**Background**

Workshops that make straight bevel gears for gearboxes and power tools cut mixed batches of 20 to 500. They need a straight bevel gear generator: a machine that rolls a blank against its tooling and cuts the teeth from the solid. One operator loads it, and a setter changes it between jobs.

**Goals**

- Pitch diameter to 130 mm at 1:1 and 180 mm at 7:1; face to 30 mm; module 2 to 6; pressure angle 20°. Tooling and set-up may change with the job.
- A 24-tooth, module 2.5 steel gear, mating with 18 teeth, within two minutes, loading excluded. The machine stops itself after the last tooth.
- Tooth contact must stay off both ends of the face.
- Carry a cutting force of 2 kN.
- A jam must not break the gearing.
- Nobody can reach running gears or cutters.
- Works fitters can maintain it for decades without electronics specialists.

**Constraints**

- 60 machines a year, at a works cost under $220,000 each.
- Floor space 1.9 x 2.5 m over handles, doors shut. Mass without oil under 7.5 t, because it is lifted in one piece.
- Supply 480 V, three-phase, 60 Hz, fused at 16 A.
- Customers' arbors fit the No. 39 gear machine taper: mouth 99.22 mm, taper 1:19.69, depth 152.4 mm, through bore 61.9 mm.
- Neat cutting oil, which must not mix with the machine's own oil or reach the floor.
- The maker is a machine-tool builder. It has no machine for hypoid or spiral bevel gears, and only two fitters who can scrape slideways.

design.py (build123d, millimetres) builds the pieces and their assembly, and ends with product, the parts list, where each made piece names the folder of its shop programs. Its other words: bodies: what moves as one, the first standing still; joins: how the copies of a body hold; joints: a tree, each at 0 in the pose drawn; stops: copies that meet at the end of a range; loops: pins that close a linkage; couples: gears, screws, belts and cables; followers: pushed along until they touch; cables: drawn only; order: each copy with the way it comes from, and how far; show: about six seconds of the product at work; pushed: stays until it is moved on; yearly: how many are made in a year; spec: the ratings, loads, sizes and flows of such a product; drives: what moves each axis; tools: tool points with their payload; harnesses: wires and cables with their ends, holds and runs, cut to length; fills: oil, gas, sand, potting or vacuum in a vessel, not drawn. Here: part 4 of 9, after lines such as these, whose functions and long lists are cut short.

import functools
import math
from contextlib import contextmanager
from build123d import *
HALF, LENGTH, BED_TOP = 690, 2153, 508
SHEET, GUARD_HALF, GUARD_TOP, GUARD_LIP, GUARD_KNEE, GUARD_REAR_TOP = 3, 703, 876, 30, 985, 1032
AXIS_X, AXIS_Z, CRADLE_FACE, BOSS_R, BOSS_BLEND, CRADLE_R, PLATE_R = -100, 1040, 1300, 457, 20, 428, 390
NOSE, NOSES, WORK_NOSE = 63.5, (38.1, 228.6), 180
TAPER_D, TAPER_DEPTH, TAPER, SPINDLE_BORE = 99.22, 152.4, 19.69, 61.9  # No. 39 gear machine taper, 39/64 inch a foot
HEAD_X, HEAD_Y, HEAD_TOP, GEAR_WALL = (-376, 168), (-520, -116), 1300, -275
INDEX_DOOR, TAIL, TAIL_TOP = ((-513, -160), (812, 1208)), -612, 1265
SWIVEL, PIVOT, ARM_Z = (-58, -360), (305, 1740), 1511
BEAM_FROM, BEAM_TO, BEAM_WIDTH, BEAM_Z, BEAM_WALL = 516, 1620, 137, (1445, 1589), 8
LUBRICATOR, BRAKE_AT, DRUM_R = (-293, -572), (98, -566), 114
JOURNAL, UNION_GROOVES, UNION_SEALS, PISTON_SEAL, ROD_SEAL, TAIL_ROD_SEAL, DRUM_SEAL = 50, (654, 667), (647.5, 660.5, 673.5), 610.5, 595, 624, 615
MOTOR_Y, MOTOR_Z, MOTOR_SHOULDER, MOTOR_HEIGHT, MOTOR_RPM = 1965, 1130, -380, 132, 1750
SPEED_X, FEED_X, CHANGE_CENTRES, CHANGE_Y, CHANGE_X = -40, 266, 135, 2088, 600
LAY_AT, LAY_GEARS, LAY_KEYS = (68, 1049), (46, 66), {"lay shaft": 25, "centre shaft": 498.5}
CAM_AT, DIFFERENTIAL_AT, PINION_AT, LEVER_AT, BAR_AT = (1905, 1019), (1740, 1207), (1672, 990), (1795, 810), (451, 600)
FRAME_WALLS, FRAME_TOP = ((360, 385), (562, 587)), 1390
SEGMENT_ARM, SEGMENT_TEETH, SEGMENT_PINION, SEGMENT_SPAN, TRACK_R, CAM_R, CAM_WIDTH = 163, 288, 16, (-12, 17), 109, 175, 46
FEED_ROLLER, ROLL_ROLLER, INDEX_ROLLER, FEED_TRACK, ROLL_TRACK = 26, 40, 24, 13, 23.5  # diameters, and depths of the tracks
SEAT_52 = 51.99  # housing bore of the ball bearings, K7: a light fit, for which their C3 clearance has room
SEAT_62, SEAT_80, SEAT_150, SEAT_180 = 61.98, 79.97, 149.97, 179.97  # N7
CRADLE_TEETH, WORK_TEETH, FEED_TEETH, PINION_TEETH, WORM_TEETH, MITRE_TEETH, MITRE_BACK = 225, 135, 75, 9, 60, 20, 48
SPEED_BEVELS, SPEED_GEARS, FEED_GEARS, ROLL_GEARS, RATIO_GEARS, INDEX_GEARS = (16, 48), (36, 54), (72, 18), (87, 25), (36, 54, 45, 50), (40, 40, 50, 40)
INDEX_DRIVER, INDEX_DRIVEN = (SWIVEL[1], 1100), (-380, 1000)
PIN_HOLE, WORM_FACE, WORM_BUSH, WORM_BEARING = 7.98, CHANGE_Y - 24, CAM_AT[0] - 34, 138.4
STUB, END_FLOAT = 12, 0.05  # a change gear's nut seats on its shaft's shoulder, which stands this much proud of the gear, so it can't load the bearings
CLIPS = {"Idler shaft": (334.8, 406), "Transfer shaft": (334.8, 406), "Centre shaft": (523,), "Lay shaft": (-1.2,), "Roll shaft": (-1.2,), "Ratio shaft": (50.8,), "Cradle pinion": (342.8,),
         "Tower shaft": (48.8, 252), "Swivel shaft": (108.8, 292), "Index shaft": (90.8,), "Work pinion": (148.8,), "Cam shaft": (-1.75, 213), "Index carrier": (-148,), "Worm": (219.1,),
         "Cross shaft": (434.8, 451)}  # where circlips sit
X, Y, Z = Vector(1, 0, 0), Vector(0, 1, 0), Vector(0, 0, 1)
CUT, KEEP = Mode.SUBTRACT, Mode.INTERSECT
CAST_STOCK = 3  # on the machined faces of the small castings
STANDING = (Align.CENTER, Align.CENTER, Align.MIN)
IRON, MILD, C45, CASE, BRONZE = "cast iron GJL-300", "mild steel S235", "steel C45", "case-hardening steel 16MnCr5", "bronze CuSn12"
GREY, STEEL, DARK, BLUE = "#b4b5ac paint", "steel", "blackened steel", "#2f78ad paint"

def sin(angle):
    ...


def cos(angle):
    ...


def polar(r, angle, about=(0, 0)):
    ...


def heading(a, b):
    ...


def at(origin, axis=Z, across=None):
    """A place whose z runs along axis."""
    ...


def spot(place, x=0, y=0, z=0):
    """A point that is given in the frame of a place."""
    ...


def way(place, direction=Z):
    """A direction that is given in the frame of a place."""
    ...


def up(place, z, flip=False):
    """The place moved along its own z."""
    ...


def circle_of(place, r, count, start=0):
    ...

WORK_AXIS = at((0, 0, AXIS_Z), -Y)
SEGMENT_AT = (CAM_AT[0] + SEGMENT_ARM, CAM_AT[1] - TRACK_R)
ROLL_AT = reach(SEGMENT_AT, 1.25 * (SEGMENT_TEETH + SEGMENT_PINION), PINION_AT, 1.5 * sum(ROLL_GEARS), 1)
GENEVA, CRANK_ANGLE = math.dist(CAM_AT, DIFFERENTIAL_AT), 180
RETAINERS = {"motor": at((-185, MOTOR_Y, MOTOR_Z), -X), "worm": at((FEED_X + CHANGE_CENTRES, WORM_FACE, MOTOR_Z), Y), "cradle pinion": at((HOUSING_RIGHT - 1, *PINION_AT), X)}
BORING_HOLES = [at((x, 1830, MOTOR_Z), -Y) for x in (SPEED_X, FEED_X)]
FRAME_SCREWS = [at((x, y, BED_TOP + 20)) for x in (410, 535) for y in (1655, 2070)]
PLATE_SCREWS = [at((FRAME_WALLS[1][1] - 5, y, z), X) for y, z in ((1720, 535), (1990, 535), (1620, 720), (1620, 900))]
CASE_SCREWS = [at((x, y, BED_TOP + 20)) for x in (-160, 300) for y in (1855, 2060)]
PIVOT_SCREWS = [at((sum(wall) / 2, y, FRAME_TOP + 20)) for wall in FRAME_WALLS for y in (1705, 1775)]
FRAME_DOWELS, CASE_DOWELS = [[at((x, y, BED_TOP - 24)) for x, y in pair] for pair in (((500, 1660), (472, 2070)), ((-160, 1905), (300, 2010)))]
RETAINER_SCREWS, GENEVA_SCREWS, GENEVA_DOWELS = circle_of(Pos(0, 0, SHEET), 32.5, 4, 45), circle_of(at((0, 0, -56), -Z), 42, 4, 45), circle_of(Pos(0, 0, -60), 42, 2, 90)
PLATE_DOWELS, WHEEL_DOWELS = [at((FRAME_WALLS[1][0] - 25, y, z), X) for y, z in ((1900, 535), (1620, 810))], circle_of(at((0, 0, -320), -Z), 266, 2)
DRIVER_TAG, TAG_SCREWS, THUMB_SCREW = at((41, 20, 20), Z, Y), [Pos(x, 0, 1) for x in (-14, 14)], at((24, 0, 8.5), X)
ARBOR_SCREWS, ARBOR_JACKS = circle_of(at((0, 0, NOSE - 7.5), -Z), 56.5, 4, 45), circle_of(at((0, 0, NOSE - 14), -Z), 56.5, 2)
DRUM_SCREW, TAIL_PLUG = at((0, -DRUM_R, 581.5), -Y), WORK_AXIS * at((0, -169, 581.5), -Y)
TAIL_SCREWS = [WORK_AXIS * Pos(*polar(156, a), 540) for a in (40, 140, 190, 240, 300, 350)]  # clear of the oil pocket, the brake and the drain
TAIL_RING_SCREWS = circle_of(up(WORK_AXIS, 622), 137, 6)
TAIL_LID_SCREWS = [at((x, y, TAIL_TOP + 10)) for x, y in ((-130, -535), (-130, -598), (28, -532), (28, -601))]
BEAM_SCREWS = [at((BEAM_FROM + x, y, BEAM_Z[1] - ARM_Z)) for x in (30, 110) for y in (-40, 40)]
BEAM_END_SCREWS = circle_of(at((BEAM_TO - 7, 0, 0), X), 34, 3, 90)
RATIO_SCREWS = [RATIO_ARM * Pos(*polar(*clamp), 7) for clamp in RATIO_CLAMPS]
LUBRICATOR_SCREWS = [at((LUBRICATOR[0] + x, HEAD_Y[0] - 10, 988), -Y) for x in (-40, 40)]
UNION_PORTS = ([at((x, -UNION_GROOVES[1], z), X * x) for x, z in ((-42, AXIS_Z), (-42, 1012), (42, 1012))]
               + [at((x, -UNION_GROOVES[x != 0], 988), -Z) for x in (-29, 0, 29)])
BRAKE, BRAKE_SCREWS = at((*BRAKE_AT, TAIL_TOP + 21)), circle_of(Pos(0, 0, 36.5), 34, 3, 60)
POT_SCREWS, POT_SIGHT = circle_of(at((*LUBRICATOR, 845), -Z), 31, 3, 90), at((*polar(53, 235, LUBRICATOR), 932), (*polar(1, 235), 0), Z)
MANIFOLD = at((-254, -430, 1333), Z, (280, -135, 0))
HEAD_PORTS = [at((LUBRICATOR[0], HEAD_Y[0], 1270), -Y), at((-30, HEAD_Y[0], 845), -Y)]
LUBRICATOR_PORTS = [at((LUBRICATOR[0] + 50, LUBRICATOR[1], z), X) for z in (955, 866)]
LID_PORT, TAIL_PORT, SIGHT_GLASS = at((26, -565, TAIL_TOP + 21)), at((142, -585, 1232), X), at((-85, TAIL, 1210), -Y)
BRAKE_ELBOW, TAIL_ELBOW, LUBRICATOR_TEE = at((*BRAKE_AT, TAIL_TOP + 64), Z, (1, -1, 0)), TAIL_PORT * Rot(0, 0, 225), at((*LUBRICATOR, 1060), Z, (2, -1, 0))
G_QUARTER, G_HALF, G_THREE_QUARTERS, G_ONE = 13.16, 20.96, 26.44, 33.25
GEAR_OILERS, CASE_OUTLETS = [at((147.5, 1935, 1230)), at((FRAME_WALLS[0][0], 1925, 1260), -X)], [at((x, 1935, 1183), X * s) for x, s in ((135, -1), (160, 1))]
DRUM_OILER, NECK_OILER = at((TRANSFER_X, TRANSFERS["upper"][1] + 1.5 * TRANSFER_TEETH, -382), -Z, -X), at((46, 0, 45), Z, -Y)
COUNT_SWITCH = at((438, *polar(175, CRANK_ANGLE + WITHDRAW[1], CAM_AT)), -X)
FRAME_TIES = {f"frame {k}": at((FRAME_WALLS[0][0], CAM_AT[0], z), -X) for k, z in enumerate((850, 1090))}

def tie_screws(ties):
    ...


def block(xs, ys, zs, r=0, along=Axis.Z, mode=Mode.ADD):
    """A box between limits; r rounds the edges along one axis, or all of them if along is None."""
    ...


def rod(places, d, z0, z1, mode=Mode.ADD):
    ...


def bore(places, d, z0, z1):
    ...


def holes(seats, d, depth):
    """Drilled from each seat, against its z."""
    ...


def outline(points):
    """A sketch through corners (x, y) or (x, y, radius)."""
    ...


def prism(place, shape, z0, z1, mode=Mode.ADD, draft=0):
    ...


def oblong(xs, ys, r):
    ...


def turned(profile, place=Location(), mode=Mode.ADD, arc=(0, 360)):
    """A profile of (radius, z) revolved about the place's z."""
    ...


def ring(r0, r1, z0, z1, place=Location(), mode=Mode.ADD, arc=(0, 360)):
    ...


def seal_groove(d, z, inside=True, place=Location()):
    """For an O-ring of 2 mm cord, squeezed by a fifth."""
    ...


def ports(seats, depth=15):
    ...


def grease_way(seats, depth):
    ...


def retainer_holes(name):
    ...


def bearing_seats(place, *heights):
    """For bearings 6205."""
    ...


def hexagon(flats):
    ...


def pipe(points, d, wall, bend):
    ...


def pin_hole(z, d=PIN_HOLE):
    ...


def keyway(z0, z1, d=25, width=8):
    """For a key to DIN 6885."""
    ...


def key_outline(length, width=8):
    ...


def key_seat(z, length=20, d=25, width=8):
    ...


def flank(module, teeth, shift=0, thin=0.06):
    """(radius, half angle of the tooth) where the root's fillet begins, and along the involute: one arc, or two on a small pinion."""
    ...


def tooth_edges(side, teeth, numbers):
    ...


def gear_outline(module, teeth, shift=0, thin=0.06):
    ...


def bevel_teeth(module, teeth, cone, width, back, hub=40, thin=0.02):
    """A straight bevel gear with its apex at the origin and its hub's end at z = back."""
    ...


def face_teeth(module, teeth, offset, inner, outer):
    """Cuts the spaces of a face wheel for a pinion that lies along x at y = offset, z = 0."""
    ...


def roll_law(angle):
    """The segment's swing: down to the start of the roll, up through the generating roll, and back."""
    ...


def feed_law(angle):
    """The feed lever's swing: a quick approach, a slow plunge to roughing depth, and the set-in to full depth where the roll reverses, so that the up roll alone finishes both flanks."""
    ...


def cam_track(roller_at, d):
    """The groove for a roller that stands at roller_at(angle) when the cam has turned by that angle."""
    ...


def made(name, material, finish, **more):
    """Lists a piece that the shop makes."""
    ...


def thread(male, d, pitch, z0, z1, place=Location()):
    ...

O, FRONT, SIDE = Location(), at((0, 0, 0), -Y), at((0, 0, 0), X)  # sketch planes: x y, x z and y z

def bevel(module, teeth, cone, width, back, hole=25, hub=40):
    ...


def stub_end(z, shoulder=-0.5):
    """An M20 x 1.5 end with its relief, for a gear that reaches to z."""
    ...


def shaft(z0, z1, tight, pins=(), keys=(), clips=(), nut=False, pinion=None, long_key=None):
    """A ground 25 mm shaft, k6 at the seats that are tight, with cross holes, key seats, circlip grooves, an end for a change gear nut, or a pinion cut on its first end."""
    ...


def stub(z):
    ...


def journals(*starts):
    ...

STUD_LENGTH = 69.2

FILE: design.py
@made("Stud sleeve", BRONZE, "bronze", threads=stub(51))
def make_stud_sleeve():
    with BuildPart() as piece:
        turned([(7, 1.55), (10.3, 1.55), (10.3, 0.3), (17, 0.3), (17, 3), (12.48, 3), (12.48, 50.5), *stub_end(51), (8.8, STUD_LENGTH - 0.1), (7, STUD_LENGTH - 0.1)])
        for z in (15, 39):
            key_seat(z)
    return piece.part


@made("Gear nut", C45, STEEL, threads=[thread(False, 20, 1.5, 0, 14)])
def make_gear_nut():
    with BuildPart() as piece:
        turned([(10, 0), (16, 0), (17, 1), (17, 13), (16, 14), (10, 14)])
    return piece.part


STOCK_TICKS = circle_of(O, 24.5, 24, 7.5)


@made("Stock dial", C45, STEEL, threads=[thread(False, 20, 1.5, 0, 15)])
def make_stock_dial():
    """Keeps the last index gear, and turns the work by hand while the gears are out of mesh: meshing them again divides the stock in steps of 0.15 degrees"""
    with BuildPart() as piece:
        turned([(10, 0), (24, 0), (24, 13), (26, 13), (26, 21), (7, 24), (6, 32), (0, 32), (0, 18), (10, 18)])
        bore(STOCK_TICKS, 1.5, 0, 4.5)
        holes(THUMB_SCREW, 6, 16)
    return piece.part


@made("Gear spacer", C45, STEEL)
def make_gear_spacer():
    with BuildPart() as piece:
        ring(12.55, 16.5, 0, 24)
    return piece.part


@made("Nose cap", C45, STEEL)
def make_nose_cap():
    with BuildPart() as piece:
        turned([(65.3, 80), (84, 80), (88, 86), (108, 86), (108, 98), (80.5, 98), (80, 97), (80, 84), (65.3, 84)])
        seats = circle_of(at((0, 0, 92), -Z), 99, 6, 30)
        holes(seats, 6.6, 6)
        bore(seats, 11, 0, 8)
    return piece.part


WHEEL_KEY = 425, 32, 100, 12  # where, how long, on which diameter, how wide


@made("Work spindle", CASE, STEEL, threads=[thread(True, 100, 2, 550, 570), thread(True, 90, 2, 572, 590)])
def make_work_spindle():
    """Hollow, for the draw rod; its nose has the No. 39 taper."""
    with BuildPart() as piece:
        small = TAPER_D - TAPER_DEPTH / TAPER
        turned([(TAPER_D / 2, NOSE), (64, NOSE), (65, NOSE + 1), (65, 98), (60.005, 98), (60.005, 156), (57, 158), (57, 230), (53, 240), (53, 400), (50.005, 400), (50.005, 549), (50, 549), (50, 570), (49, 571),
                (45, 571), (45, 589), (44, 590),
                (SPINDLE_BORE / 2, 590), (SPINDLE_BORE / 2, NOSE + TAPER_DEPTH), (small / 2, NOSE + TAPER_DEPTH)])
        key_seat(*WHEEL_KEY)
        holes(ARBOR_SCREWS, 6, 26)
        holes(up(DRUM_SCREW, 45 - DRUM_R), 5.6, 6)
    return piece.part


@made("Spindle spacer", C45, STEEL)
def make_spindle_spacer():
    """Its length sets the bearings' preload"""
    with BuildPart() as piece:
        ring(50.1, 58, 450, TAIL_SEAT[1])
    return piece.part


@made("Seal sleeve", C45, STEEL)
def make_seal_sleeve():
    """Between the rear bearing and its nut; the tail seal runs on it"""
    with BuildPart() as piece:
        first, last = TAIL_SEAT[1] + 24, TAIL_SEAT[2]
        turned([(50.03, first), (58.5, first), (60, first + 3), (60, last), (50.03, last)])
    return piece.part


WORK_WHEEL = [(49.99, -20), (112, -20), (123, -13), (123, -7.2), (140, -7.2), (140, -36), (72, -36), (68, -70), (49.99, -70)]


@made("Work wheel", CASE, STEEL)
def make_work_wheel():
    with BuildPart() as piece:
        turned(WORK_WHEEL)
        face_teeth(1.75, WORK_TEETH, INDEX_DRIVEN[1] - AXIS_Z, 114.5, 139)
        keyway(-70, -20, 100, 12)
    return piece.part


TAIL_SPIGOT, TAIL_SEAT = (291.96, 501), (SEAT_150 / 2, 509, 550)  # diameter and end; radius, shoulder and mouth
TAIL_SEAL, TAIL_DRIP = 537, at((0, -535, 1180))


def tail_housing_casting():
    with BuildPart() as piece:
        with BuildSketch(mode=Mode.PRIVATE) as front:
            Circle(170)
            Rectangle(284, TAIL_TOP - AXIS_Z, align=(Align.CENTER, Align.MIN))
            fillet(front.vertices().filter_by_position(Axis.Y, 50, 150), 90)
        prism(WORK_AXIS, front.face(), -HEAD_Y[0], -TAIL)
        fillet([e for e in piece.faces().sort_by(Axis.Y)[0].edges() if e.center().Z < TAIL_TOP - 1], 5)
        rod(WORK_AXIS, *TAIL_SPIGOT, -HEAD_Y[0])
        r, shoulder, mouth = TAIL_SEAT
        turned([(0, 500), (68, 500), (68, shoulder), (r, shoulder), (r, mouth), (118, mouth), (118, 620), (0, 620)], WORK_AXIS, CUT)
        prism(O, [(-115, -590, 12), (60, -590, 12), (60, -545, 12), (16, -545, 6), (16, -528, 8), (-115, -528, 12)], TAIL_DRIP.position.Z, TAIL_TOP, CUT)  # oil pocket
    return piece.part


@made("Tail housing", IRON, GREY)
def make_tail_housing():
    with BuildPart() as piece:
        add(tail_housing_casting())
        bore(at((*BRAKE_AT, 0)), 20, 1080, TAIL_TOP)
        holes(TAIL_SCREWS, 9, 20)
        bore(TAIL_SCREWS, 15, 0, 80)
        holes(TAIL_RING_SCREWS + TAIL_LID_SCREWS, 6, 28)
        holes(SIGHT_GLASS, G_ONE, 25)
        bore(TAIL_PLUG, 28, 0, 2)
        holes(TAIL_PLUG, G_HALF, 20)
        holes(TAIL_PLUG, 17, 54)  # drains the tail, and lets a key at the drum's screw
        ports(TAIL_PORT)
        holes(TAIL_PORT, 8, 92)  # overflow of the pocket
        turned([(0, -57), (3, -55.2), (3, 0), (0, 0)], TAIL_DRIP, CUT)  # the drip falls between the rear bearing and its seal, and runs on through the bearing into the work head
        holes(TAIL_DRIP, 2.5, 70)
    return piece.part


@made("Tail lid", IRON, GREY)
def make_tail_lid():
    with BuildPart() as piece:
        block((-143, 143), (TAIL - 1, HEAD_Y[0]), (TAIL_TOP, TAIL_TOP + 21), 8)
        holes(TAIL_LID_SCREWS, 6.6, 10)
        bore(TAIL_LID_SCREWS, 11, 0, 12)
        holes(BRAKE, 36, 21)
        holes([BRAKE * seat for seat in BRAKE_SCREWS], 6, 60)
        holes(LID_PORT, G_QUARTER, 21)
    return piece.part


BRAKE_BORE, BRAKE_DECK, BRAKE_PISTON, BRAKE_SEAL, BRAKE_CAP_SEAL = 50, 32, (9, 23), 17, 28.5  # 2 kN at 10 bar; the piston has 6 mm in which to follow the shoe's wear


@made("Brake cylinder", C45, GREY)
def make_brake_cylinder():
    """The brake drags on the spindle, so that its gears stay on one flank while the cutters work."""
    with BuildPart() as piece:
        turned([(10.25, -5), (17.5, -5), (17.97, -4.5), (17.97, 0), (42, 0), (42, BRAKE_DECK), (BRAKE_BORE / 2 + 0.5, BRAKE_DECK), (BRAKE_BORE / 2, BRAKE_DECK - 1.5), (BRAKE_BORE / 2, 3), (10.25, 3)])
        holes(BRAKE_SCREWS, 6.6, 40)
    return piece.part


@made("Brake cap", C45, GREY, threads=[thread(False, G_QUARTER, 1.337, 24, 43)])
def make_brake_cap():
    with BuildPart() as piece:
        spigot = BRAKE_BORE / 2 - 0.04
        turned([(0, 24), (spigot - 0.5, 24), (spigot, 25), (spigot, BRAKE_DECK), (43, BRAKE_DECK), (43, 42), (42, 43), (0, 43)])
        seal_groove(BRAKE_BORE, BRAKE_CAP_SEAL, False)
        holes(BRAKE_SCREWS, 6.6, 5)
        bore(BRAKE_SCREWS, 11, 0, 7)
        ports(Pos(0, 0, 43), 19)
    return piece.part


@made("Brake piston", C45, STEEL)
def make_brake_piston():
    with BuildPart() as piece:
        foot, top = BRAKE_PISTON
        rod(O, BRAKE_BORE - 0.06, foot, top)
        seal_groove(BRAKE_BORE, BRAKE_SEAL, False)
        bore(O, 12, foot, foot + 9)
    return piece.part


BRAKE_DRUM = at((-BRAKE_AT[0], 0, AXIS_Z - BRAKE.position.Z), Y)


@made("Brake shoe", BRONZE, "bronze")
def make_brake_shoe():
    """A plunger whose hollowed end wedges on the drum"""
    with BuildPart() as piece:
        top = BRAKE_PISTON[0]
        turned([(0, -198), (9.97, -198), (9.97, top), (6.025, top), (6.025, top + 7), (5, top + 8), (0, top + 8)])
        bore(BRAKE_DRUM, 2 * DRUM_R + 0.04, -11, 11)
    return piece.part


TAIL_MARKS = circle_of(Pos(0, 0, 622), 130, 24, 7.5)


@made("Tail ring", C45, "#8e9099 steel")
def make_tail_ring():
    with BuildPart() as piece:
        turned([(114.2, 612), (164, 612), (164, 614), (151, 615), (150, 622), (114.2, 622)])
        seal_groove(228, DRUM_SEAL)
        holes(circle_of(at((0, 0, 622)), 137, 6), 6.6, 10)
        holes(TAIL_MARKS, 3, 3)
    return piece.part


@made("Chuck cylinder", C45, "#6e5a4a steel", threads=[thread(False, 90, 2, 571, 586.5)])
def make_chuck_cylinder():
    """Its rim is the drum of the backlash brake, so a dog-point screw pins it to the spindle."""
    with BuildPart() as piece:
        turned([(45, 571), (98, 571), (98, 553), (DRUM_R - 1, 553), (DRUM_R, 554), (DRUM_R, 617.5), (113.5, 618), (72.5, 618), (72.5, 616.5), (70, 616.5), (70, 600), (15, 600), (15, 590.5), (45.5, 590.5), (45.5, 586.5), (45, 586.5)])
        seal_groove(30, ROD_SEAL)
        holes(DRUM_SCREW, 9, 45)
        holes(DRUM_SCREW, 8, 72)
        holes(circle_of(at((0, 0, 618)), 81, 6), 6, 22)
    return piece.part


@made("Chuck cover", C45, "#94897b steel")
def make_chuck_cover():
    """The union's first groove feeds the piston's hollow tail, to chuck; the second feeds the piston's back, to dechuck."""
    with BuildPart() as piece:
        r, (chuck, dechuck) = JOURNAL / 2 - 0.02, UNION_GROOVES
        turned([(0, chuck + 3), (8, chuck + 3), (8, 618), (92, 618), (92, 627), (62, 627), (60, 632), (r, 632), (r, 677.1), (23.5, 677.1), (23.5, 679.25), (r, 679.25), (r, 681), (r - 1, 682),
                (16, 682), (16, 665), (0, 665)])
        seal_groove(16, TAIL_ROD_SEAL)
        bore(at((0, 0, chuck), X), 4, 0, r)
        bore(Pos(-20.5, 0), 4.5, 618, dechuck + 2)
        bore(at((0, 0, dechuck), -X), 3, 20.5, r)
        seats = circle_of(at((0, 0, 622)), 81, 6)
        holes(seats, 6.6, 4)
        bore(seats, 11, 0, 6)
    return piece.part


COLLET_D, EXPANDER_D = 22, 16  # at 14.7 kN the expander's M16 x 1.5 carries 88 N/mm2, under its fatigue limit


@made("Draw rod", C45, STEEL, threads=[thread(False, EXPANDER_D, 1.5, 20, 45), thread(True, 20, 1.5, 555, 585)])
def make_draw_rod():
    with BuildPart() as piece:
        turned([(EXPANDER_D / 2, 20), (12, 20), (12, 60), (10, 66), (10, 583.8), (8.8, 585), (0, 585), (0, 50), (EXPANDER_D / 2, 50)])
    return piece.part


@made("Chuck piston", C45, STEEL, threads=[thread(False, 20, 1.5, 560, 588)])
def make_chuck_piston():
    with BuildPart() as piece:
        turned([(10, 560), (14, 560), (14.97, 562), (14.97, 604), (69.97, 604), (69.97, 616), (7.98, 616), (7.98, 638), (7, 640), (3, 640), (3, 612), (0, 612), (0, 592), (10, 592)])
        ring(66.7, 71, PISTON_SEAL - 2.7, PISTON_SEAL + 2.7, mode=CUT)
        bore(at((22, 0, 604), (-22, 0, 13)), 4, -4, 25)  # from the hollow tail to the front face
    return piece.part


@made("Oil union", IRON, GREY)
def make_oil_union():
    """Two grooves feed the chuck. The feed of the oil pot and the overflow of the tail pass through its lower corners."""
    with BuildPart() as piece:
        rod(WORK_AXIS, 98, 632.2, 644)
        prism(FRONT, [(-42, 988, 5), (42, 988, 5), (42, 1082, 32), (-42, 1082, 32)], 644, 682)
        bore(WORK_AXIS, JOURNAL, 630, 690)
        bore(WORK_AXIS, 68, 677, 690)  # the circlip opens to 64.5 over the journal
        for z in UNION_GROOVES:
            ring(20, JOURNAL / 2 + 2, z - 2, z + 2, WORK_AXIS, CUT)
        for z in UNION_SEALS:
            seal_groove(JOURNAL, z, place=WORK_AXIS)
        ports(UNION_PORTS, 14)
        holes(UNION_PORTS[0], 3.5, 20)
        holes(UNION_PORTS[4], 3.5, 30)
        holes(UNION_PORTS[3::2], 7, 25)
    return piece.part


COLLET_SEAT, SLITS = NOSE - WORK_NOSE + 32, (0.8, 14)
ARBOR_D, OVERTRAVEL = TAPER_D + 0.01, 0.4  # the taper has 0.2 mm of draw; the expander's head stops it before an empty collet is strained


@made("Arbor", CASE, STEEL, threads=[thread(False, 8, 1.25, 0, -14, seat) for seat in ARBOR_JACKS])
def make_arbor():
    """The gear sits on the slit collet, against the collar. Four screws draw the flange up to the spindle's nose, and two tapped holes jack it off."""
    with BuildPart() as piece:
        seat, r = COLLET_SEAT, EXPANDER_D / 2
        turned([(r + 1.5, seat - 16), (COLLET_D / 2, seat - 16), (COLLET_D / 2, seat), (20, seat), (20, seat + 6), (17, seat + 18), (17, NOSE - 14, 6), (63, NOSE - 14), (64, NOSE - 13), (64, NOSE),
                (ARBOR_D / 2, NOSE), ((ARBOR_D - 120 / TAPER) / 2, NOSE + 120), (12.5, NOSE + 120), (12.5, 12), (r + 0.125, 12), (r + 0.125, seat - 8.5)])
        with Locations(*[Pos(0, 0, seat - 16) * Rot(0, 0, angle) for angle in (0, 90)]):
            Box(COLLET_D + 4, *SLITS, align=STANDING, mode=CUT)
        holes(ARBOR_SCREWS, 6.6, 7.5)
        bore(ARBOR_SCREWS, 11, 0, 7)
        holes(ARBOR_JACKS, 8, 14)
    return piece.part


@made("Expander", "alloy steel 42CrMo4", DARK, threads=[thread(True, EXPANDER_D, 1.5, 15, 42)])
def make_expander():
    """The draw rod pulls its cone into the arbor's collet."""
    with BuildPart() as piece:
        seat, head, r = COLLET_SEAT, COLLET_SEAT - 16 - OVERTRAVEL, EXPANDER_D / 2
        turned([(0, head - 5), (r + 1.5, head - 5), (r + 2.8, head - 3.5), (r + 2.8, head), (r + 1.5 + 1.5 * OVERTRAVEL / 8, head), (r, seat - 8), (r, 41), (r - 1, 42), (0, 42)])
        block((-12, 12), (-1.3, 1.3), (head - 5, head - 2.5), mode=CUT)
    return piece.part


POT, POT_FOOT, SIGHT_WINDOW = at((*LUBRICATOR, 0)), 852, oblong((-26, 26), (-10, 10), 6)


def lubricator_core():
    with BuildPart(mode=Mode.PRIVATE) as piece:
        foot = POT_FOOT - CAST_STOCK
        turned([(0, foot - 28), (21, foot - 28), (22.5, foot), (22.5, 872, 4), (37, 880, 6), (37, 964, 14), (0, 964)], POT)
    return piece.part


def lubricator_casting():
    with BuildPart() as piece:
        back, foot = HEAD_Y[0] - LUBRICATOR[1], POT_FOOT - CAST_STOCK
        prism(POT, [(-51, back + 5, 9), (-51, -31, 25), (-18, -53, 12), (18, -53, 12), (54.5, -31, 25), (54.5, back + 5, 9)], foot, 974, draft=1)
        fillet(piece.faces().sort_by(Axis.Z)[-1].edges(), 6)
        prism(POT, oblong((-47, 47), (back - 10.4, back + 2.5), 3), 964, 1000, draft=1)
        fillet(piece.edges().filter_by(Axis.X).filter_by_position(Axis.Z, 973, 975).sort_by(Axis.Y)[-1], 3)
        turned([(0, 970), (40, 970), (40, 974), (35, 974, 3), (34, 998, 4), (23.5, 1003, 3), (22, 1060 + CAST_STOCK, 7), (0, 1060 + CAST_STOCK)], POT)
        add(lubricator_core(), mode=CUT)
    return piece.part


@made("Lubricator", IRON, GREY)
def make_lubricator():
    """An oil pot whose overflow keeps the level in the work head."""
    with BuildPart() as piece:
        x, y = LUBRICATOR
        add(lubricator_casting())
        block((x - 60, x + 50), (y - 60, HEAD_Y[0]), (POT_FOOT, 1060), mode=KEEP)
        bore(POT, 50, POT_FOOT, POT_FOOT + 7)
        bore(POT, 10, 960, 1060)
        prism(POT_SIGHT, SIGHT_WINDOW, -10, 10, CUT)
        holes(POT_SIGHT * Pos(15, 0), 12, 50)
        ports([LUBRICATOR_TEE, *LUBRICATOR_PORTS])
        holes(LUBRICATOR_PORTS, 8, 45)
        holes(LUBRICATOR_SCREWS, 6.6, 10)
        bore(LUBRICATOR_SCREWS, 11, 0, 2)
        holes(POT_SCREWS, 6, 24)
    return piece.part


@made("Lubricator cap", MILD, GREY)
def make_lubricator_cap():
    with BuildPart() as piece:
        turned([(0, 838), (37, 838), (38, 839), (38, POT_FOOT), (24.95, POT_FOOT), (24.95, POT_FOOT + 6), (24.4, POT_FOOT + 6.8), (0, POT_FOOT + 6.8)], POT)
        seal_groove(50, POT_FOOT + 3, False, POT)
        holes(POT_SCREWS, 6.6, 7)
        bore(POT_SCREWS, 11, 0, 7)
    return piece.part


@made("Sight pane", "acrylic", "clear")
def make_sight_pane():
    with BuildPart() as piece:
        block((-25.8, 25.8), (-9.8, 9.8), (0, 3), 6)
    return piece.part


OIL_TUBE = 8, 1.5, 16
HEAD_PIPE = [(*LUBRICATOR, 1086), (*LUBRICATOR, 1150), spot(HEAD_PORTS[0], z=46), spot(HEAD_PORTS[0], z=12)], *OIL_TUBE
DRAIN_PIPE = [spot(LUBRICATOR_PORTS[1], z=12), spot(LUBRICATOR_PORTS[1], z=62), spot(HEAD_PORTS[1], z=HEAD_Y[0] - LUBRICATOR[1]), spot(HEAD_PORTS[1], z=12)], *OIL_TUBE
TAIL_PIPE = [spot(MANIFOLD, 14), spot(LID_PORT, z=MANIFOLD.position.Z - LID_PORT.position.Z), spot(LID_PORT, z=12)], *OIL_TUBE


@made("Head oil pipe", MILD, GREY)
def make_head_oil_pipe():
    with BuildPart() as piece:
        pipe(*HEAD_PIPE)
    return piece.part


@made("Drain pipe", MILD, GREY)
def make_drain_pipe():
    with BuildPart() as piece:
        pipe(*DRAIN_PIPE)
    return piece.part


@made("Tail oil pipe", MILD, GREY)
def make_tail_oil_pipe():
    with BuildPart() as piece:
        pipe(*TAIL_PIPE)
    return piece.part


# ---- Overhead work drive. The arm's x runs from its pivot to the work head, on the overhead shaft's axis.


POST_CHAMBER = [(0, 20), (58, 20, 8), (58, 68, 8), (0, 68)]  # cored


@made("Swivel post", IRON, "#8f8e88 cast iron")
def make_swivel_post():
    with BuildPart() as piece:
        turned([(22, -90), (38, -90), (42, -13), (54, -13), (54.98, -12), (54.98, 0), (95, 0), (95, 16), (93, 18), (93, 112), (50, 112), (50, 92), (22, 92)])
        bearing_seats(O, -90, 77)
        turned(POST_CHAMBER, mode=CUT)
        seats = circle_of(at((0, 0, 20)), 74, 4, 45)
        holes(seats, 13.5, 20)
        bore(seats, 20, 0, 100)
    return piece.part


SWIVEL_FOOT, SWIVEL_FLATS = HEAD_TOP + 112 - ARM_Z, [(X, 92), *[(Y * s, BEAM_WIDTH / 2 - BEAM_WALL - 0.05) for s in (-1, 1)]]
SWIVEL_NIPPLES = [Rot(0, 0, a) * at((97, 0, SWIVEL_FOOT + 15), X) for a in (0, 20)]  # for the sliding mitre's journal, and for its teeth


@made("Swivel head", IRON, "#9a9892 cast iron")
def make_swivel_head():
    with BuildPart() as piece:
        foot, top = SWIVEL_FOOT, BEAM_Z[1] - BEAM_WALL - ARM_Z
        turned([(36, foot - 18), (49, foot - 18), (49.97, foot - 17), (49.97, foot), (97, foot), (97, top), (36, top)])
        for out, level in SWIVEL_FLATS:
            prism(at((0, 0, 0), Z, out), [(level, -99), (99, -99), (99, 99), (level, 99)], foot + 30, top, CUT)
        bore(SIDE, 56, -99, 33)
        bore(SIDE, 40, 0, 95)
        grease_way(SWIVEL_NIPPLES, 39)
        holes(SWIVEL_NIPPLES[1], 5, 63)
        bore(Pos(62, 0), 6, SWIVEL_FOOT, 0)
    return piece.part


SLIDING_HEXAGON = 22.04  # a close sliding fit: its play goes into the roll


@made("Sliding mitre", CASE, STEEL)
def make_sliding_mitre():
    """Slides on the overhead shaft as the work head is fed, swung or set."""
    with BuildPart() as piece:
        bevel_teeth(2.5, MITRE_TEETH, 45, 10, 31)
        turned([(0, 30), (24, 30), (24, 32.9), (19.98, 32.9), (19.98, 92.1), (18.75, 92.1), (18.75, 93.9), (19.98, 93.9), (19.98, 97), (19, 98), (0, 98)])
        prism(O, hexagon(SLIDING_HEXAGON), 0, 98, CUT)
    return piece.part


@made("Overhead shaft", "alloy steel 42CrMo4", STEEL)
def make_overhead_shaft():
    """Carries roll and index from the tower to the work head."""
    with BuildPart() as piece:
        rod(O, 19.96, 22, BEAM_TO - 16)
        prism(O, hexagon(22), BEAM_FROM + 138.1, BEAM_TO - 45)
        pin_hole(MITRE_BACK - 9)
    return piece.part


NECK_END, NECK_FLOOR = BEAM_FROM + 135, MITRE_BACK + 3.1
NECK_NIPPLE, END_NIPPLE = at((NECK_END - 20, 0, -45), -Z), at((0, -44, 8), -Y)


def arm_neck_casting():
    with BuildPart() as piece:
        half = BEAM_WIDTH / 2 - BEAM_WALL - 1.5
        rod(O, 116, -71, 45)
        block((0, BEAM_FROM + 10), (-38, 38), (-45, 44), 8, Axis.X)
        block((BEAM_FROM + 5, NECK_END), (-half, half), (-45, 45), 8)
        bore(SIDE, 44, NECK_FLOOR + 40, NECK_END - 40)
        holes([at((x, 0, -45), -Z) for x in (150, 300, 450)], 36, 40)  # core holes
        bore(O, 62, -71, 45)
    return piece.part


@made("Arm neck", IRON, GREY)
def make_arm_neck():
    with BuildPart() as piece:
        add(arm_neck_casting())
        bore(O, 70, -71, 45)
        bore(SIDE, 60, -60, NECK_FLOOR)
        bore(SIDE, 28, 0, NECK_END)
        bore(at((MITRE_BACK - 9, 0, 0), Y), 25, -60, 60)  # for the cross pin
        holes(BEAM_SCREWS, 8, 66)
        ports(NECK_OILER, 17)  # the oil runs on through the tower's two open bearings to its lower mitres
        grease_way(NECK_NIPPLE, 35)
    return piece.part


BEAM_ROOMS = [(oblong((x, BEAM_TO - 14), (BEAM_WALL - BEAM_WIDTH / 2, BEAM_WIDTH / 2 - BEAM_WALL), 10), roof) for x, roof in ((BEAM_FROM - 20, 45), (NECK_END, BEAM_Z[1] - BEAM_WALL - ARM_Z))]


def overhead_beam_casting():
    with BuildPart() as piece:
        block((BEAM_FROM, BEAM_TO), (-BEAM_WIDTH / 2, BEAM_WIDTH / 2), [z - ARM_Z for z in BEAM_Z], 4, None)
        for room, roof in BEAM_ROOMS:
            prism(O, offset(outline(room), -4, mode=Mode.PRIVATE).face(), BEAM_Z[0] - ARM_Z, roof - 4, CUT)
    return piece.part


@made("Overhead beam", IRON, GREY)
def make_overhead_beam():
    with BuildPart() as piece:
        add(overhead_beam_casting())
        for room, roof in BEAM_ROOMS:
            prism(O, room, BEAM_Z[0] - ARM_Z, roof, CUT)
        holes(BEAM_SCREWS, 9, 40)
        holes(BEAM_END_SCREWS, 6.6, 8)
        bore(BEAM_END_SCREWS, 11, 0, 8)
    return piece.part


@made("End bush", BRONZE, "bronze")
def make_end_bush():
    with BuildPart() as piece:
        turned([(10, 0), (44, 0), (44, 16), (18, 16), (18, 28), (10, 28)])
        bore(circle_of(O, 34, 3, 90), 6, 0, 16)
        grease_way(END_NIPPLE, 36)
    return piece.part


BUSH_CLOSURE = 0.06  # the bores of the bronze bushes are made larger by what they close when pressed in


def flanged_bush(inside, outside, length):
    with BuildPart() as piece:
        r = (inside + BUSH_CLOSURE) / 2
        turned([(r, 3), (20, 3), (20, 0), (outside / 2 + 0.035, 0), (outside / 2 + 0.035, -length), (r, -length)])
        bore(at((0, 0, -length / 2), X), 4, 0, outside)  # for the lubricant
    return piece.part


@made("Neck bush", BRONZE, "bronze")
def make_neck_bush():
    return flanged_bush(20, 28, 40)


@made("Sun bush", BRONZE, "bronze")
def make_sun_bush():
    return flanged_bush(25, 32, 40)


PIVOT_ARM = [(-58, 58, 56), (-58, -58, 56), *[(FRAME_WALLS[1][1] - PIVOT[0], y, 8) for y in (-58, 58)]]

@made("Pivot bracket", IRON, GREY)
def make_pivot_bracket():
    with BuildPart() as piece:
        axis, foot, top = at((*PIVOT, 0)), DIFFERENTIAL_AT[1] + 50, DIFFERENTIAL_AT[1] + 252
        prism(axis, PIVOT_ARM, FRAME_TOP, FRAME_TOP + 20)
        turned([(0, foot), (34, foot), (36, FRAME_TOP), (52, FRAME_TOP), (52, ARM_Z - 71), (34.97, ARM_Z - 71), (34.97, top - 1), (34, top), (0, top)], axis)
        bore(axis, 44, foot, top)
        bearing_seats(axis, foot, top - 15)
        holes(PIVOT_SCREWS, 13.5, 20)
    return piece.part


@made("Mitre gear", CASE, STEEL)
def make_mitre_gear():
    return bevel(2.5, MITRE_TEETH, 45, 10, MITRE_BACK)


@made("Arm mitre", CASE, STEEL)
def make_arm_mitre():
    return bevel(2.5, MITRE_TEETH, 45, 10, MITRE_BACK, 20)


@made("Tower shaft", C45, STEEL)
def make_tower_shaft():
    return shaft(-49, ARM_Z - DIFFERENTIAL_AT[1] - 22, journals(50, 237), pins=(-39, ARM_Z - DIFFERENTIAL_AT[1] - 39), clips=CLIPS["Tower shaft"])


@made("Swivel shaft", C45, STEEL)
def make_swivel_shaft():
    return shaft(22, ARM_Z - INDEX_DRIVER[1] - 22, journals(110, 277), pins=(39, ARM_Z - INDEX_DRIVER[1] - 39), clips=CLIPS["Swivel shaft"])


@made("Index shaft", C45, STEEL, threads=stub(296))
def make_index_shaft():
    return shaft(22, 296, journals(92, 233), pins=(39,), keys=(260,), clips=CLIPS["Index shaft"], nut=True)


@made("Work pinion", CASE, STEEL, threads=stub(354))
def make_work_pinion():
    return shaft(142, 354, journals(150, 291), keys=(342,), clips=CLIPS["Work pinion"], nut=True, pinion=(1.75, 113))


# ---- Speed, feed, roll and index gearing


CHANGE_BOSSES = [at((x, CHANGE_Y, MOTOR_Z), Y) for x in (SPEED_X, FEED_X)]
WALL_SEATS = [at((LAY_AT[0], CHANGE_Y, LAY_AT[1]), Y), at((LAY_AT[0], 1830, LAY_AT[1]), -Y), RETAINERS["motor"], at((160, MOTOR_Y, MOTOR_Z), X)]
CASE_SEATS = WALL_SEATS + CHANGE_BOSSES + [up(boss, -64, True) for boss in CHANGE_BOSSES]


def speed_case_casting():
    with BuildPart() as piece:
        block((-185, 325), (1830, CHANGE_Y), (BED_TOP, BED_TOP + 20), 10)
        block((-120, 260), (1870, 2050), (BED_TOP, 950), 25)
        block((-185, 325), (1830, CHANGE_Y), (940, 1230), 10)
        block((-102, 242), (1888, 2032), (BED_TOP, 940), 12, mode=CUT)
        block((-160, 135), (1855, 2063), (960, 1260), 12, None, CUT)
        block((160, 350), (1855, 2063), (960, 1260), 12, None, CUT)
        rod(CHANGE_BOSSES, 76, -64, 0)
        holes(CHANGE_BOSSES, 44, 64)
        holes(WALL_SEATS, 44, 25)
        bore([Pos(x, 1960) for x in (0, 205)], 40, 930, 960)  # the oil drains into the bed
        bore(at((70, 0, 880), Y), 50, 1860, 2060)  # for a lifting bar
    return piece.part


@made("Speed case", IRON, GREY)
def make_speed_case():
    with BuildPart() as piece:
        add(speed_case_casting())
        holes(CASE_SEATS, SEAT_52, 15)
        holes(BORING_HOLES, 60, 25)
        block((50, 90), (1830, 1890), (BED_TOP, BED_TOP + 8), mode=CUT)
        holes(CASE_SCREWS, 13.5, 20)
        bore(CASE_DOWELS, 16, 0, 50)
        retainer_holes("motor")
        ports(GEAR_OILERS[0])
        holes(GEAR_OILERS[0], 5, 45)
        ports(CASE_OUTLETS[0], 25)
    return piece.part


BEVEL_PIPE, FEED_PIPE = [([spot(seat, z=12), (x, seat.position.Y, seat.position.Z), (x, y, seat.position.Z)], *OIL_TUBE)
                         for seat, (x, y) in zip(CASE_OUTLETS, ((SPEED_X + 40, MOTOR_Y + 10), (FEED_X - 60, MOTOR_Y + 4)))]


@made("Bevel oil pipe", MILD, "zinc steel")
def make_bevel_oil_pipe():
    """Ends at the teeth of the speed wheel."""
    with BuildPart() as piece:
        pipe(*BEVEL_PIPE)
    return piece.part


@made("Feed oil pipe", MILD, "zinc steel")
def make_feed_oil_pipe():
    """Ends at the teeth of the feed wheel."""
    with BuildPart() as piece:
        pipe(*FEED_PIPE)
    return piece.part


SPRAY_X, (_, SPRAY_Y, SPRAY_Z) = 540, GEAR_OILERS[1].position
SPRAY_PIPE = [(FRAME_WALLS[0][1] + 12, SPRAY_Y, SPRAY_Z), (SPRAY_X, SPRAY_Y, SPRAY_Z), (SPRAY_X, 1690, SPRAY_Z)], 10, 2, 20
SPRAY_JETS = ([at((x, SPRAY_Y, SPRAY_Z), -Z) for x in (413, 459, 490)]
              + [at((SPRAY_X, y, SPRAY_Z), (-sin(lean), 0, -cos(lean))) for y, lean in ((1880, 3), (DIFFERENTIAL_AT[0], 18), (1706, 0))])


@made("Spray pipe", MILD, "zinc steel")
def make_spray_pipe():
    """Its jets oil the worm, the Geneva drive, both cam tracks, the differential and the segment's teeth."""
    with BuildPart() as piece:
        pipe(*SPRAY_PIPE)
        bore(SPRAY_JETS, 1, 0, 6)
    return piece.part


@made("Bearing retainer", MILD, DARK)
def make_bearing_retainer():
    with BuildPart() as piece:
        ring(22, 38, 0, SHEET)
        holes(RETAINER_SCREWS, 4.5, SHEET)
    return piece.part


def frame_wall(wall):
    prism(SIDE, [(1605, BED_TOP), (2105, BED_TOP), (2105, 965, 10), (WORM_FACE, 1000), (WORM_FACE, 1190, 20), (1800, FRAME_TOP), (1680, FRAME_TOP), (1605, 1200, 20)], *wall)
    block(wall, (1870, 2030), (600, 800), 40, Axis.X, CUT)
    bore(across((1830, 1300)), 40, *wall)  # for a shackle


def across(*points, x=0, out=X):
    return [at((x, *p), out) for p in points]


FRAME_SEATS = [(*across(CAM_AT, x=385), SEAT_80, 18), (*across(DIFFERENTIAL_AT, x=436), SEAT_80, 16),
               (*across(DIFFERENTIAL_AT, x=360, out=-X), SEAT_80, 20), (*across(ROLL_AT, x=360, out=-X), SEAT_52, 15),
               (RETAINERS["worm"], 49, WORM_FACE - WORM_BUSH), (RETAINERS["worm"], SEAT_52, 20.6), (up(RETAINERS["worm"], WORM_BUSH - WORM_FACE), 28, 40), (*across(LEVER_AT, x=471.9), 25, 30)]
TRUNNION, TRUNNION_BOSS, TRUNNION_BUSH = 40, (561.1, 649), (48, 30)  # the segment's journal, the ends of its boss, and each bush's seat and length
TRUNNION_NIPPLE = at((sum(TRUNNION_BOSS) / 2, SEGMENT_AT[0] - 36, SEGMENT_AT[1]), -Y)  # inside the roll door
PLATE_BOSSES = across(DIFFERENTIAL_AT, PINION_AT, ROLL_AT, x=CHANGE_X)
PLATE_SEATS = [(*across(CAM_AT, x=562, out=-X), SEAT_80, 18), *[(seat, SEAT_52, 15) for seat in PLATE_BOSSES + across(DIFFERENTIAL_AT, x=562, out=-X)],
               (*across(SEGMENT_AT, x=TRUNNION_BOSS[1]), TRUNNION_BUSH[0], 90)]


def roll_frame_casting():
    with BuildPart() as piece:
        (x0, x1), (x2, _) = FRAME_WALLS
        frame_wall(FRAME_WALLS[0])
        block((x0, x2), (1605, 2105), (BED_TOP, BED_TOP + 20))
        block((x2 - 40, x2), (1690, 2020), (BED_TOP, 560))
        block((x0, x2), (1605, 1635), (680, 940))
        worm, bush = RETAINERS["worm"], WORM_BUSH - WORM_FACE
        rod(worm, 76, -34, 0)
        rod(worm, 44, bush - 40, bush + CAST_STOCK)
        block((x1, worm.position.X), (WORM_BUSH - 40, WORM_BUSH), (MOTOR_Z - 20, MOTOR_Z + 20))
        rod(across(DIFFERENTIAL_AT), 104, x0, 436)
        rod(across(LEVER_AT), 54, x0, 471.9)
        for point, d in ((CAM_AT, 70), (DIFFERENTIAL_AT, 72), (ROLL_AT, 44), (PINION_AT, 80)):
            bore(across(point), d, x0, 436)
    return piece.part


@made("Roll frame", IRON, GREY, threads=[thread(False, 18, 1, *[COUNT_SWITCH.position.X - x for x in FRAME_WALLS[0]], COUNT_SWITCH)])
def make_roll_frame():
    with BuildPart() as piece:
        add(roll_frame_casting())
        for seat in FRAME_SEATS:
            holes(*seat)
        holes(FRAME_SCREWS, 13.5, 20)
        bore(FRAME_DOWELS, 16, 0, 50)
        holes(tie_screws(FRAME_TIES), 4, 12)
        ports(GEAR_OILERS[1], 25)
        bore(COUNT_SWITCH, 18, 0, 90)
        holes(PLATE_SCREWS + PIVOT_SCREWS, 12, 48)
        bore(PLATE_DOWELS, 16, -3, 25)
        retainer_holes("worm")
    return piece.part


def roll_plate_casting():
    with BuildPart() as piece:
        frame_wall(FRAME_WALLS[1])
        rod(PLATE_BOSSES, 70, -13, 0)
        rod(across(SEGMENT_AT), 72, *TRUNNION_BOSS)
        bore(across(SEGMENT_AT), TRUNNION, *TRUNNION_BOSS)
        holes(PLATE_BOSSES, 44, 40)
        bore(across(CAM_AT), 70, *FRAME_WALLS[1])
    return piece.part


@made("Roll plate", IRON, GREY)
def make_roll_plate():
    with BuildPart() as piece:
        add(roll_plate_casting())
        for seat in PLATE_SEATS:
            holes(*seat)
        grease_way(TRUNNION_NIPPLE, 14)
        holes(PLATE_SCREWS, 13.5, 20)
        bore(PLATE_SCREWS, 20, 0, 5)
        holes(PIVOT_SCREWS, 12, 48)
        bore(PLATE_DOWELS, 16, 0, 50)
        holes(RATIO_SCREWS, 8, 36)
    return piece.part


SPEED_PINION_BACK, COUPLING_KEY = 106, 529
SPEED_PIN = FEED_X - SPEED_X - SPEED_PINION_BACK + 9


@made("Cross shaft", CASE, STEEL)
def make_cross_shaft():
    """In line with the motor; the speed and feed branches both start from it."""
    return shaft(96, 546.5, [*journals(106, 436), (498, 546)], pins=(SPEED_PIN,), keys=(COUPLING_KEY,), clips=CLIPS["Cross shaft"], pinion=(2, 72))


@made("Speed pinion", CASE, STEEL)
def make_speed_pinion():
    return bevel(3, SPEED_BEVELS[0], heading((0, 0), SPEED_BEVELS[::-1]), 20, SPEED_PINION_BACK, hub=35)


@made("Speed wheel", CASE, STEEL)
def make_speed_wheel():
    return bevel(3, SPEED_BEVELS[1], heading((0, 0), SPEED_BEVELS), 20, 59)


@made("Change shaft", C45, STEEL, threads=stub(147))
def make_change_shaft():
    return shaft(24, 147, journals(59, 108), pins=(50,), keys=(135,), nut=True)


@made("Lay shaft", C45, STEEL, threads=stub(332))
def make_lay_shaft():
    return shaft(-5, 332, journals(50, 293), keys=(320,), long_key=LAY_KEYS["lay shaft"], clips=CLIPS["Lay shaft"], nut=True)


@made("Feed wheel", CASE, STEEL)
def make_feed_wheel():
    with BuildPart() as piece:
        turned([(12.5, -22), (70, -18), (75, -14), (75, -8.2), (88, -8.2), (88, -30), (20, -34), (20, -58), (16.5, -58), (16.5, -59), (12.5, -59)])
        face_teeth(2, FEED_TEETH, 0, 74, 89)
        pin_hole(-50)
    return piece.part


def lay_gear(teeth, rim, length):
    with BuildPart() as piece:
        prism(O, gear_outline(3, teeth), rim, rim + 30)
        turned([(0, 0), (16.5, 0), (16.5, 1), (21, 1), (21, length - 1), (16.5, length - 1), (16.5, length), (0, length)])
        bore(O, 25, 0, length)
        keyway(0, length)
    return piece.part


@made("Lay pinion", C45, STEEL)
def make_lay_pinion():
    return lay_gear(LAY_GEARS[0], 12, 50)


@made("Lay wheel", C45, STEEL)
def make_lay_wheel():
    """Takes the cutters' drive from the speed gears to the cradle's axis."""
    return lay_gear(LAY_GEARS[1], 18, 49)


SHEAR_PIN, SLEEVE_BORE, SLEEVE_FROM, SLEEVE_STEP, SLEEVE_TO, WORM_END = 173, 14, 159.1, 179, 219, 221.5
WORM_LEAD, WORM_GAP = 3 * math.pi, [(17.25, -1.1), (25, -3.92), (25, 3.92), (17.25, 1.1)]


@made("Worm", CASE, STEEL)
def make_worm():
    with BuildPart() as piece:
        rod(O, 48, -28, 28)
        groove = Solid.sweep(Rot(90, 0, 0) * outline(WORM_GAP), Wire([Edge.make_helix(WORM_LEAD, WORM_LEAD, 21)]), is_frenet=True)
        for k in range(-4, 4):
            add(Pos(0, 0, k * WORM_LEAD) * groove, mode=CUT)
        turned([(0, -73), (9, -73), (9.98, -72), (9.98, -28), (0, -28)])
        turned([(0, 28), (16, 28), (16, WORM_BEARING), (12.506, WORM_BEARING), (12.506, 159), (12.48, 159), (12.48, SLEEVE_STEP - 0.5), (6.98, SLEEVE_STEP - 0.5), (6.98, WORM_END), (0, WORM_END)])
        pin_hole(SHEAR_PIN, 5)
        ring(6.7, 8, CLIPS["Worm"][0] - 0.05, CLIPS["Worm"][0] + 1.05, mode=CUT)
    return piece.part


@made("Shear sleeve", C45, STEEL, threads=stub(SLEEVE_TO - STUB))
def make_shear_sleeve():
    """It carries the driven feed gear, and runs free on the worm once the pin has sheared."""
    with BuildPart() as piece:
        turned([(12.5, SLEEVE_FROM), (16.5, SLEEVE_FROM), (16.5, 161), (20, 164.5), (20, 183), (12.48, 183), (12.48, SLEEVE_TO - STUB - 0.5), *stub_end(SLEEVE_TO - STUB),
                (SLEEVE_BORE / 2, SLEEVE_TO), (SLEEVE_BORE / 2, SLEEVE_STEP), (12.5, SLEEVE_STEP)])
        key_seat(195)
        pin_hole(SHEAR_PIN, 4.98)
    return piece.part


SHEAR_NECKS, NECK_D, NECK_WIDTH = (-12.5, 12.5), 2.5, 2


@made("Shear pin", "brass C360", "brass")
def make_shear_pin():
    """Its two round necks part at 28 N m, which is 980 N m on the cam: three times what the fastest roll takes, and less than the roller and the worm wheel bear."""
    with BuildPart() as piece:
        turned([(0, -20), (2, -20), (2.5, -19.5), (2.5, 19.5), (2, 20), (0, 20)])
        for z in SHEAR_NECKS:
            revolve(FRONT * Pos(NECK_D / 2 + 2, z) * key_outline(4, NECK_WIDTH), Axis.Z, mode=CUT)
    return piece.part


WORM_R, WORM_WHEEL_R, WHEEL_MIDDLE = 21, 1.5 * WORM_TEETH, 16


def worm_space(z):
    """The tooth space that the worm's thread generates in the plane z off the wheel's middle."""
    pitch, tip, slant = WORM_LEAD / (2 * math.pi), math.sqrt((WORM_R + 3.75) ** 2 - z * z), sin(20) / cos(20)
    along = lambda u, s: s * (WORM_LEAD / 4 - (math.hypot(u, z) - WORM_R) * slant) + pitch * math.atan2(z, u)

    def contact(u, s):
        x, y = WORM_WHEEL_R + WORM_R - u, (WORM_R - u) * 0.02 / (along(u + 0.01, s) - along(u - 0.01, s))
        return *polar(math.hypot(x, y), math.degrees(math.atan2(y, x) - (y - along(u, s)) / WORM_WHEEL_R)), z

    left, right = ([contact(tip - depth, s) for depth in (0, 3.5, 7)] for s in (-1, 1))
    root = [(WORM_WHEEL_R + WORM_R - tip - 0.2, along(tip, s), z) for s in (1, -1)]
    return Wire([Edge.make_three_point_arc(*left), Edge.make_line(left[-1], right[-1]), Edge.make_three_point_arc(*right[::-1]), *Wire.make_polygon([right[0], *root, left[0]], close=False).edges()])


def worm_wheel_blank():
    with BuildPart() as piece:
        rod(O, 2 * WORM_WHEEL_R + 8, WHEEL_MIDDLE - 12, WHEEL_MIDDLE + 12)
        with Locations((0, 0, WHEEL_MIDDLE)):
            Torus(WORM_WHEEL_R + WORM_R, WORM_R - 3, mode=CUT)
        rod(O, 52, 0, 55)
        bore(O, 40, 0, 55)
    return piece.part


@made("Worm wheel", BRONZE, "bronze")
def make_worm_wheel():
    """Throated: its teeth wrap the worm and bear along a line."""
    with BuildPart() as piece:
        add(worm_wheel_blank())
        space = Solid.make_loft([worm_space(z) for z in (-12.5, -6, 0, 6, 12.5)])
        add([Pos(0, 0, WHEEL_MIDDLE) * Rot(0, 0, 360 * (k + 0.5) / WORM_TEETH) * space for k in range(WORM_TEETH)], mode=CUT)
        keyway(0, 55, 40, 12)
    return piece.part


@made("Cam shaft", C45, STEEL)
def make_cam_shaft():
    with BuildPart() as piece:
        turned([(0, -6), (19, -6), (20.006, -5), (20.006, 218), (19, 219), (0, 219)])
        key_seat(95, 140, 40, 12)
        for z in CLIPS["Cam shaft"]:
            ring(18.75, 21, z - 0.05, z + 1.8, mode=CUT)
    return piece.part


LOCK_D, LOCK_WIDTH, LOCK_RELIEF = 280, 11, (polar(GENEVA, CRANK_ANGLE), 2 * GENEVA * cos(45) + 8)


@made("Geneva crank", C45, STEEL)
def make_geneva_crank():
    """Gives the Geneva wheel a quarter turn while the work is withdrawn."""
    with BuildPart() as piece:
        prism(Rot(0, 0, CRANK_ANGLE), [(-50, -50, 40), (GENEVA * cos(45) + 16, -16, 12), (GENEVA * cos(45) + 16, 16, 12), (-50, 50, 40)], 0, 13)
        bore(Pos(*polar(GENEVA * cos(45), CRANK_ANGLE)), PIN_HOLE, 0, 13)
        bore(O, 40, 0, 13)
        keyway(0, 13, 40, 12)
    return piece.part


@made("Locking disc", C45, STEEL)
def make_locking_disc():
    """Holds the Geneva wheel still during the cut."""
    with BuildPart() as piece:
        turned([(20, 0), (LOCK_D / 2, 0), (LOCK_D / 2, LOCK_WIDTH), (32, LOCK_WIDTH), (32, 37), (20, 37)])
        bore(Pos(*LOCK_RELIEF[0]), LOCK_RELIEF[1], 0, LOCK_WIDTH)
        keyway(0, 37, 40, 12)
    return piece.part


def roll_roller(angle):
    return polar(SEGMENT_ARM, 180 + roll_law(angle), SEGMENT_AT)


def feed_roller(angle):
    return polar(CAM_AT[1] - LEVER_AT[1], 90 + feed_law(angle), LEVER_AT)


CAM_EYES = [Pos(*polar(55, a), CAM_WIDTH) for a in (120, 210, 300)]


@made("Cam", CASE, STEEL, threads=[thread(False, 10, 1.5, 0, -CAM_WIDTH, seat) for seat in CAM_EYES])
def make_cam():
    """One turn cuts one tooth space: one track rolls the cradle, the other feeds the sliding base."""
    with BuildPart() as piece:
        ring(20, CAM_R, 0, CAM_WIDTH)
        prism(O, cam_track(feed_roller, FEED_ROLLER), 0, FEED_TRACK, CUT)
        prism(O, cam_track(roll_roller, ROLL_ROLLER), CAM_WIDTH - ROLL_TRACK, CAM_WIDTH, CUT)
        keyway(0, CAM_WIDTH, 40, 12)
        holes(CAM_EYES, 10, CAM_WIDTH)
    return piece.part


@made("Cam spacer", C45, STEEL)
def make_cam_spacer():
    with BuildPart() as piece:
        ring(20.1, 25, 0, 26)
    return piece.part


def segment_pin():
    """Where the roller's pin is pressed in, and its hole."""
    return polar(SEGMENT_ARM, 180 - heading((0, 0), tuple(way(SHAFTS["segment"], X))[1:])), 16.97


@made("Segment", C45, STEEL)
def make_segment():
    """The cam rocks it, and it drives cradle and work through the roll gears."""
    with BuildPart() as piece:
        side, (first, last) = flank(2.5, SEGMENT_TEETH), SEGMENT_SPAN
        ends = [polar(side[0][0], 360 * k / SEGMENT_TEETH - side[0][1]) for k in (last + 1, first)]
        flanks = Wire.make_polygon([ends[0], (0, 20), (0, -20), ends[1]], close=False).edges()
        prism(O, Face(Wire([*tooth_edges(side, SEGMENT_TEETH, range(first, last + 1)), *flanks])), 0, 22)
        rod(O, 2 * TRUNNION, 0, 22)
        centre, d = segment_pin()
        bore(Pos(*centre), d, 0, 22)
        bore(at((255, 0, 0)), 110, 0, 22)
        bore(O, TRUNNION, 0, 22)
    return piece.part


@made("Segment trunnion", CASE, STEEL)
def make_segment_trunnion():
    """Shrunk into the segment. It runs in two bushes that stand well apart, against the tilt of the roller's load"""
    with BuildPart() as piece:
        r, (first, last) = TRUNNION / 2, [x - SHAFTS["segment"].position.X for x in TRUNNION_BOSS]
        turned([(0, 0.5), (r - 0.5, 0.5), (r + 0.025, 2), (r + 0.025, 22), (27, 22), (27, first - 0.1), (r - 0.02, first - 0.1), (r - 0.02, last + 5), (r - 1, last + 6), (0, last + 6)])
        ring(18.75, r + 1, last + 0.05, last + 1.9, mode=CUT)
    return piece.part


@made("Trunnion bush", BRONZE, "bronze")
def make_trunnion_bush():
    with BuildPart() as piece:
        seat, length = TRUNNION_BUSH
        ring((TRUNNION + BUSH_CLOSURE) / 2, seat / 2 + 0.035, -length, 0)
    return piece.part
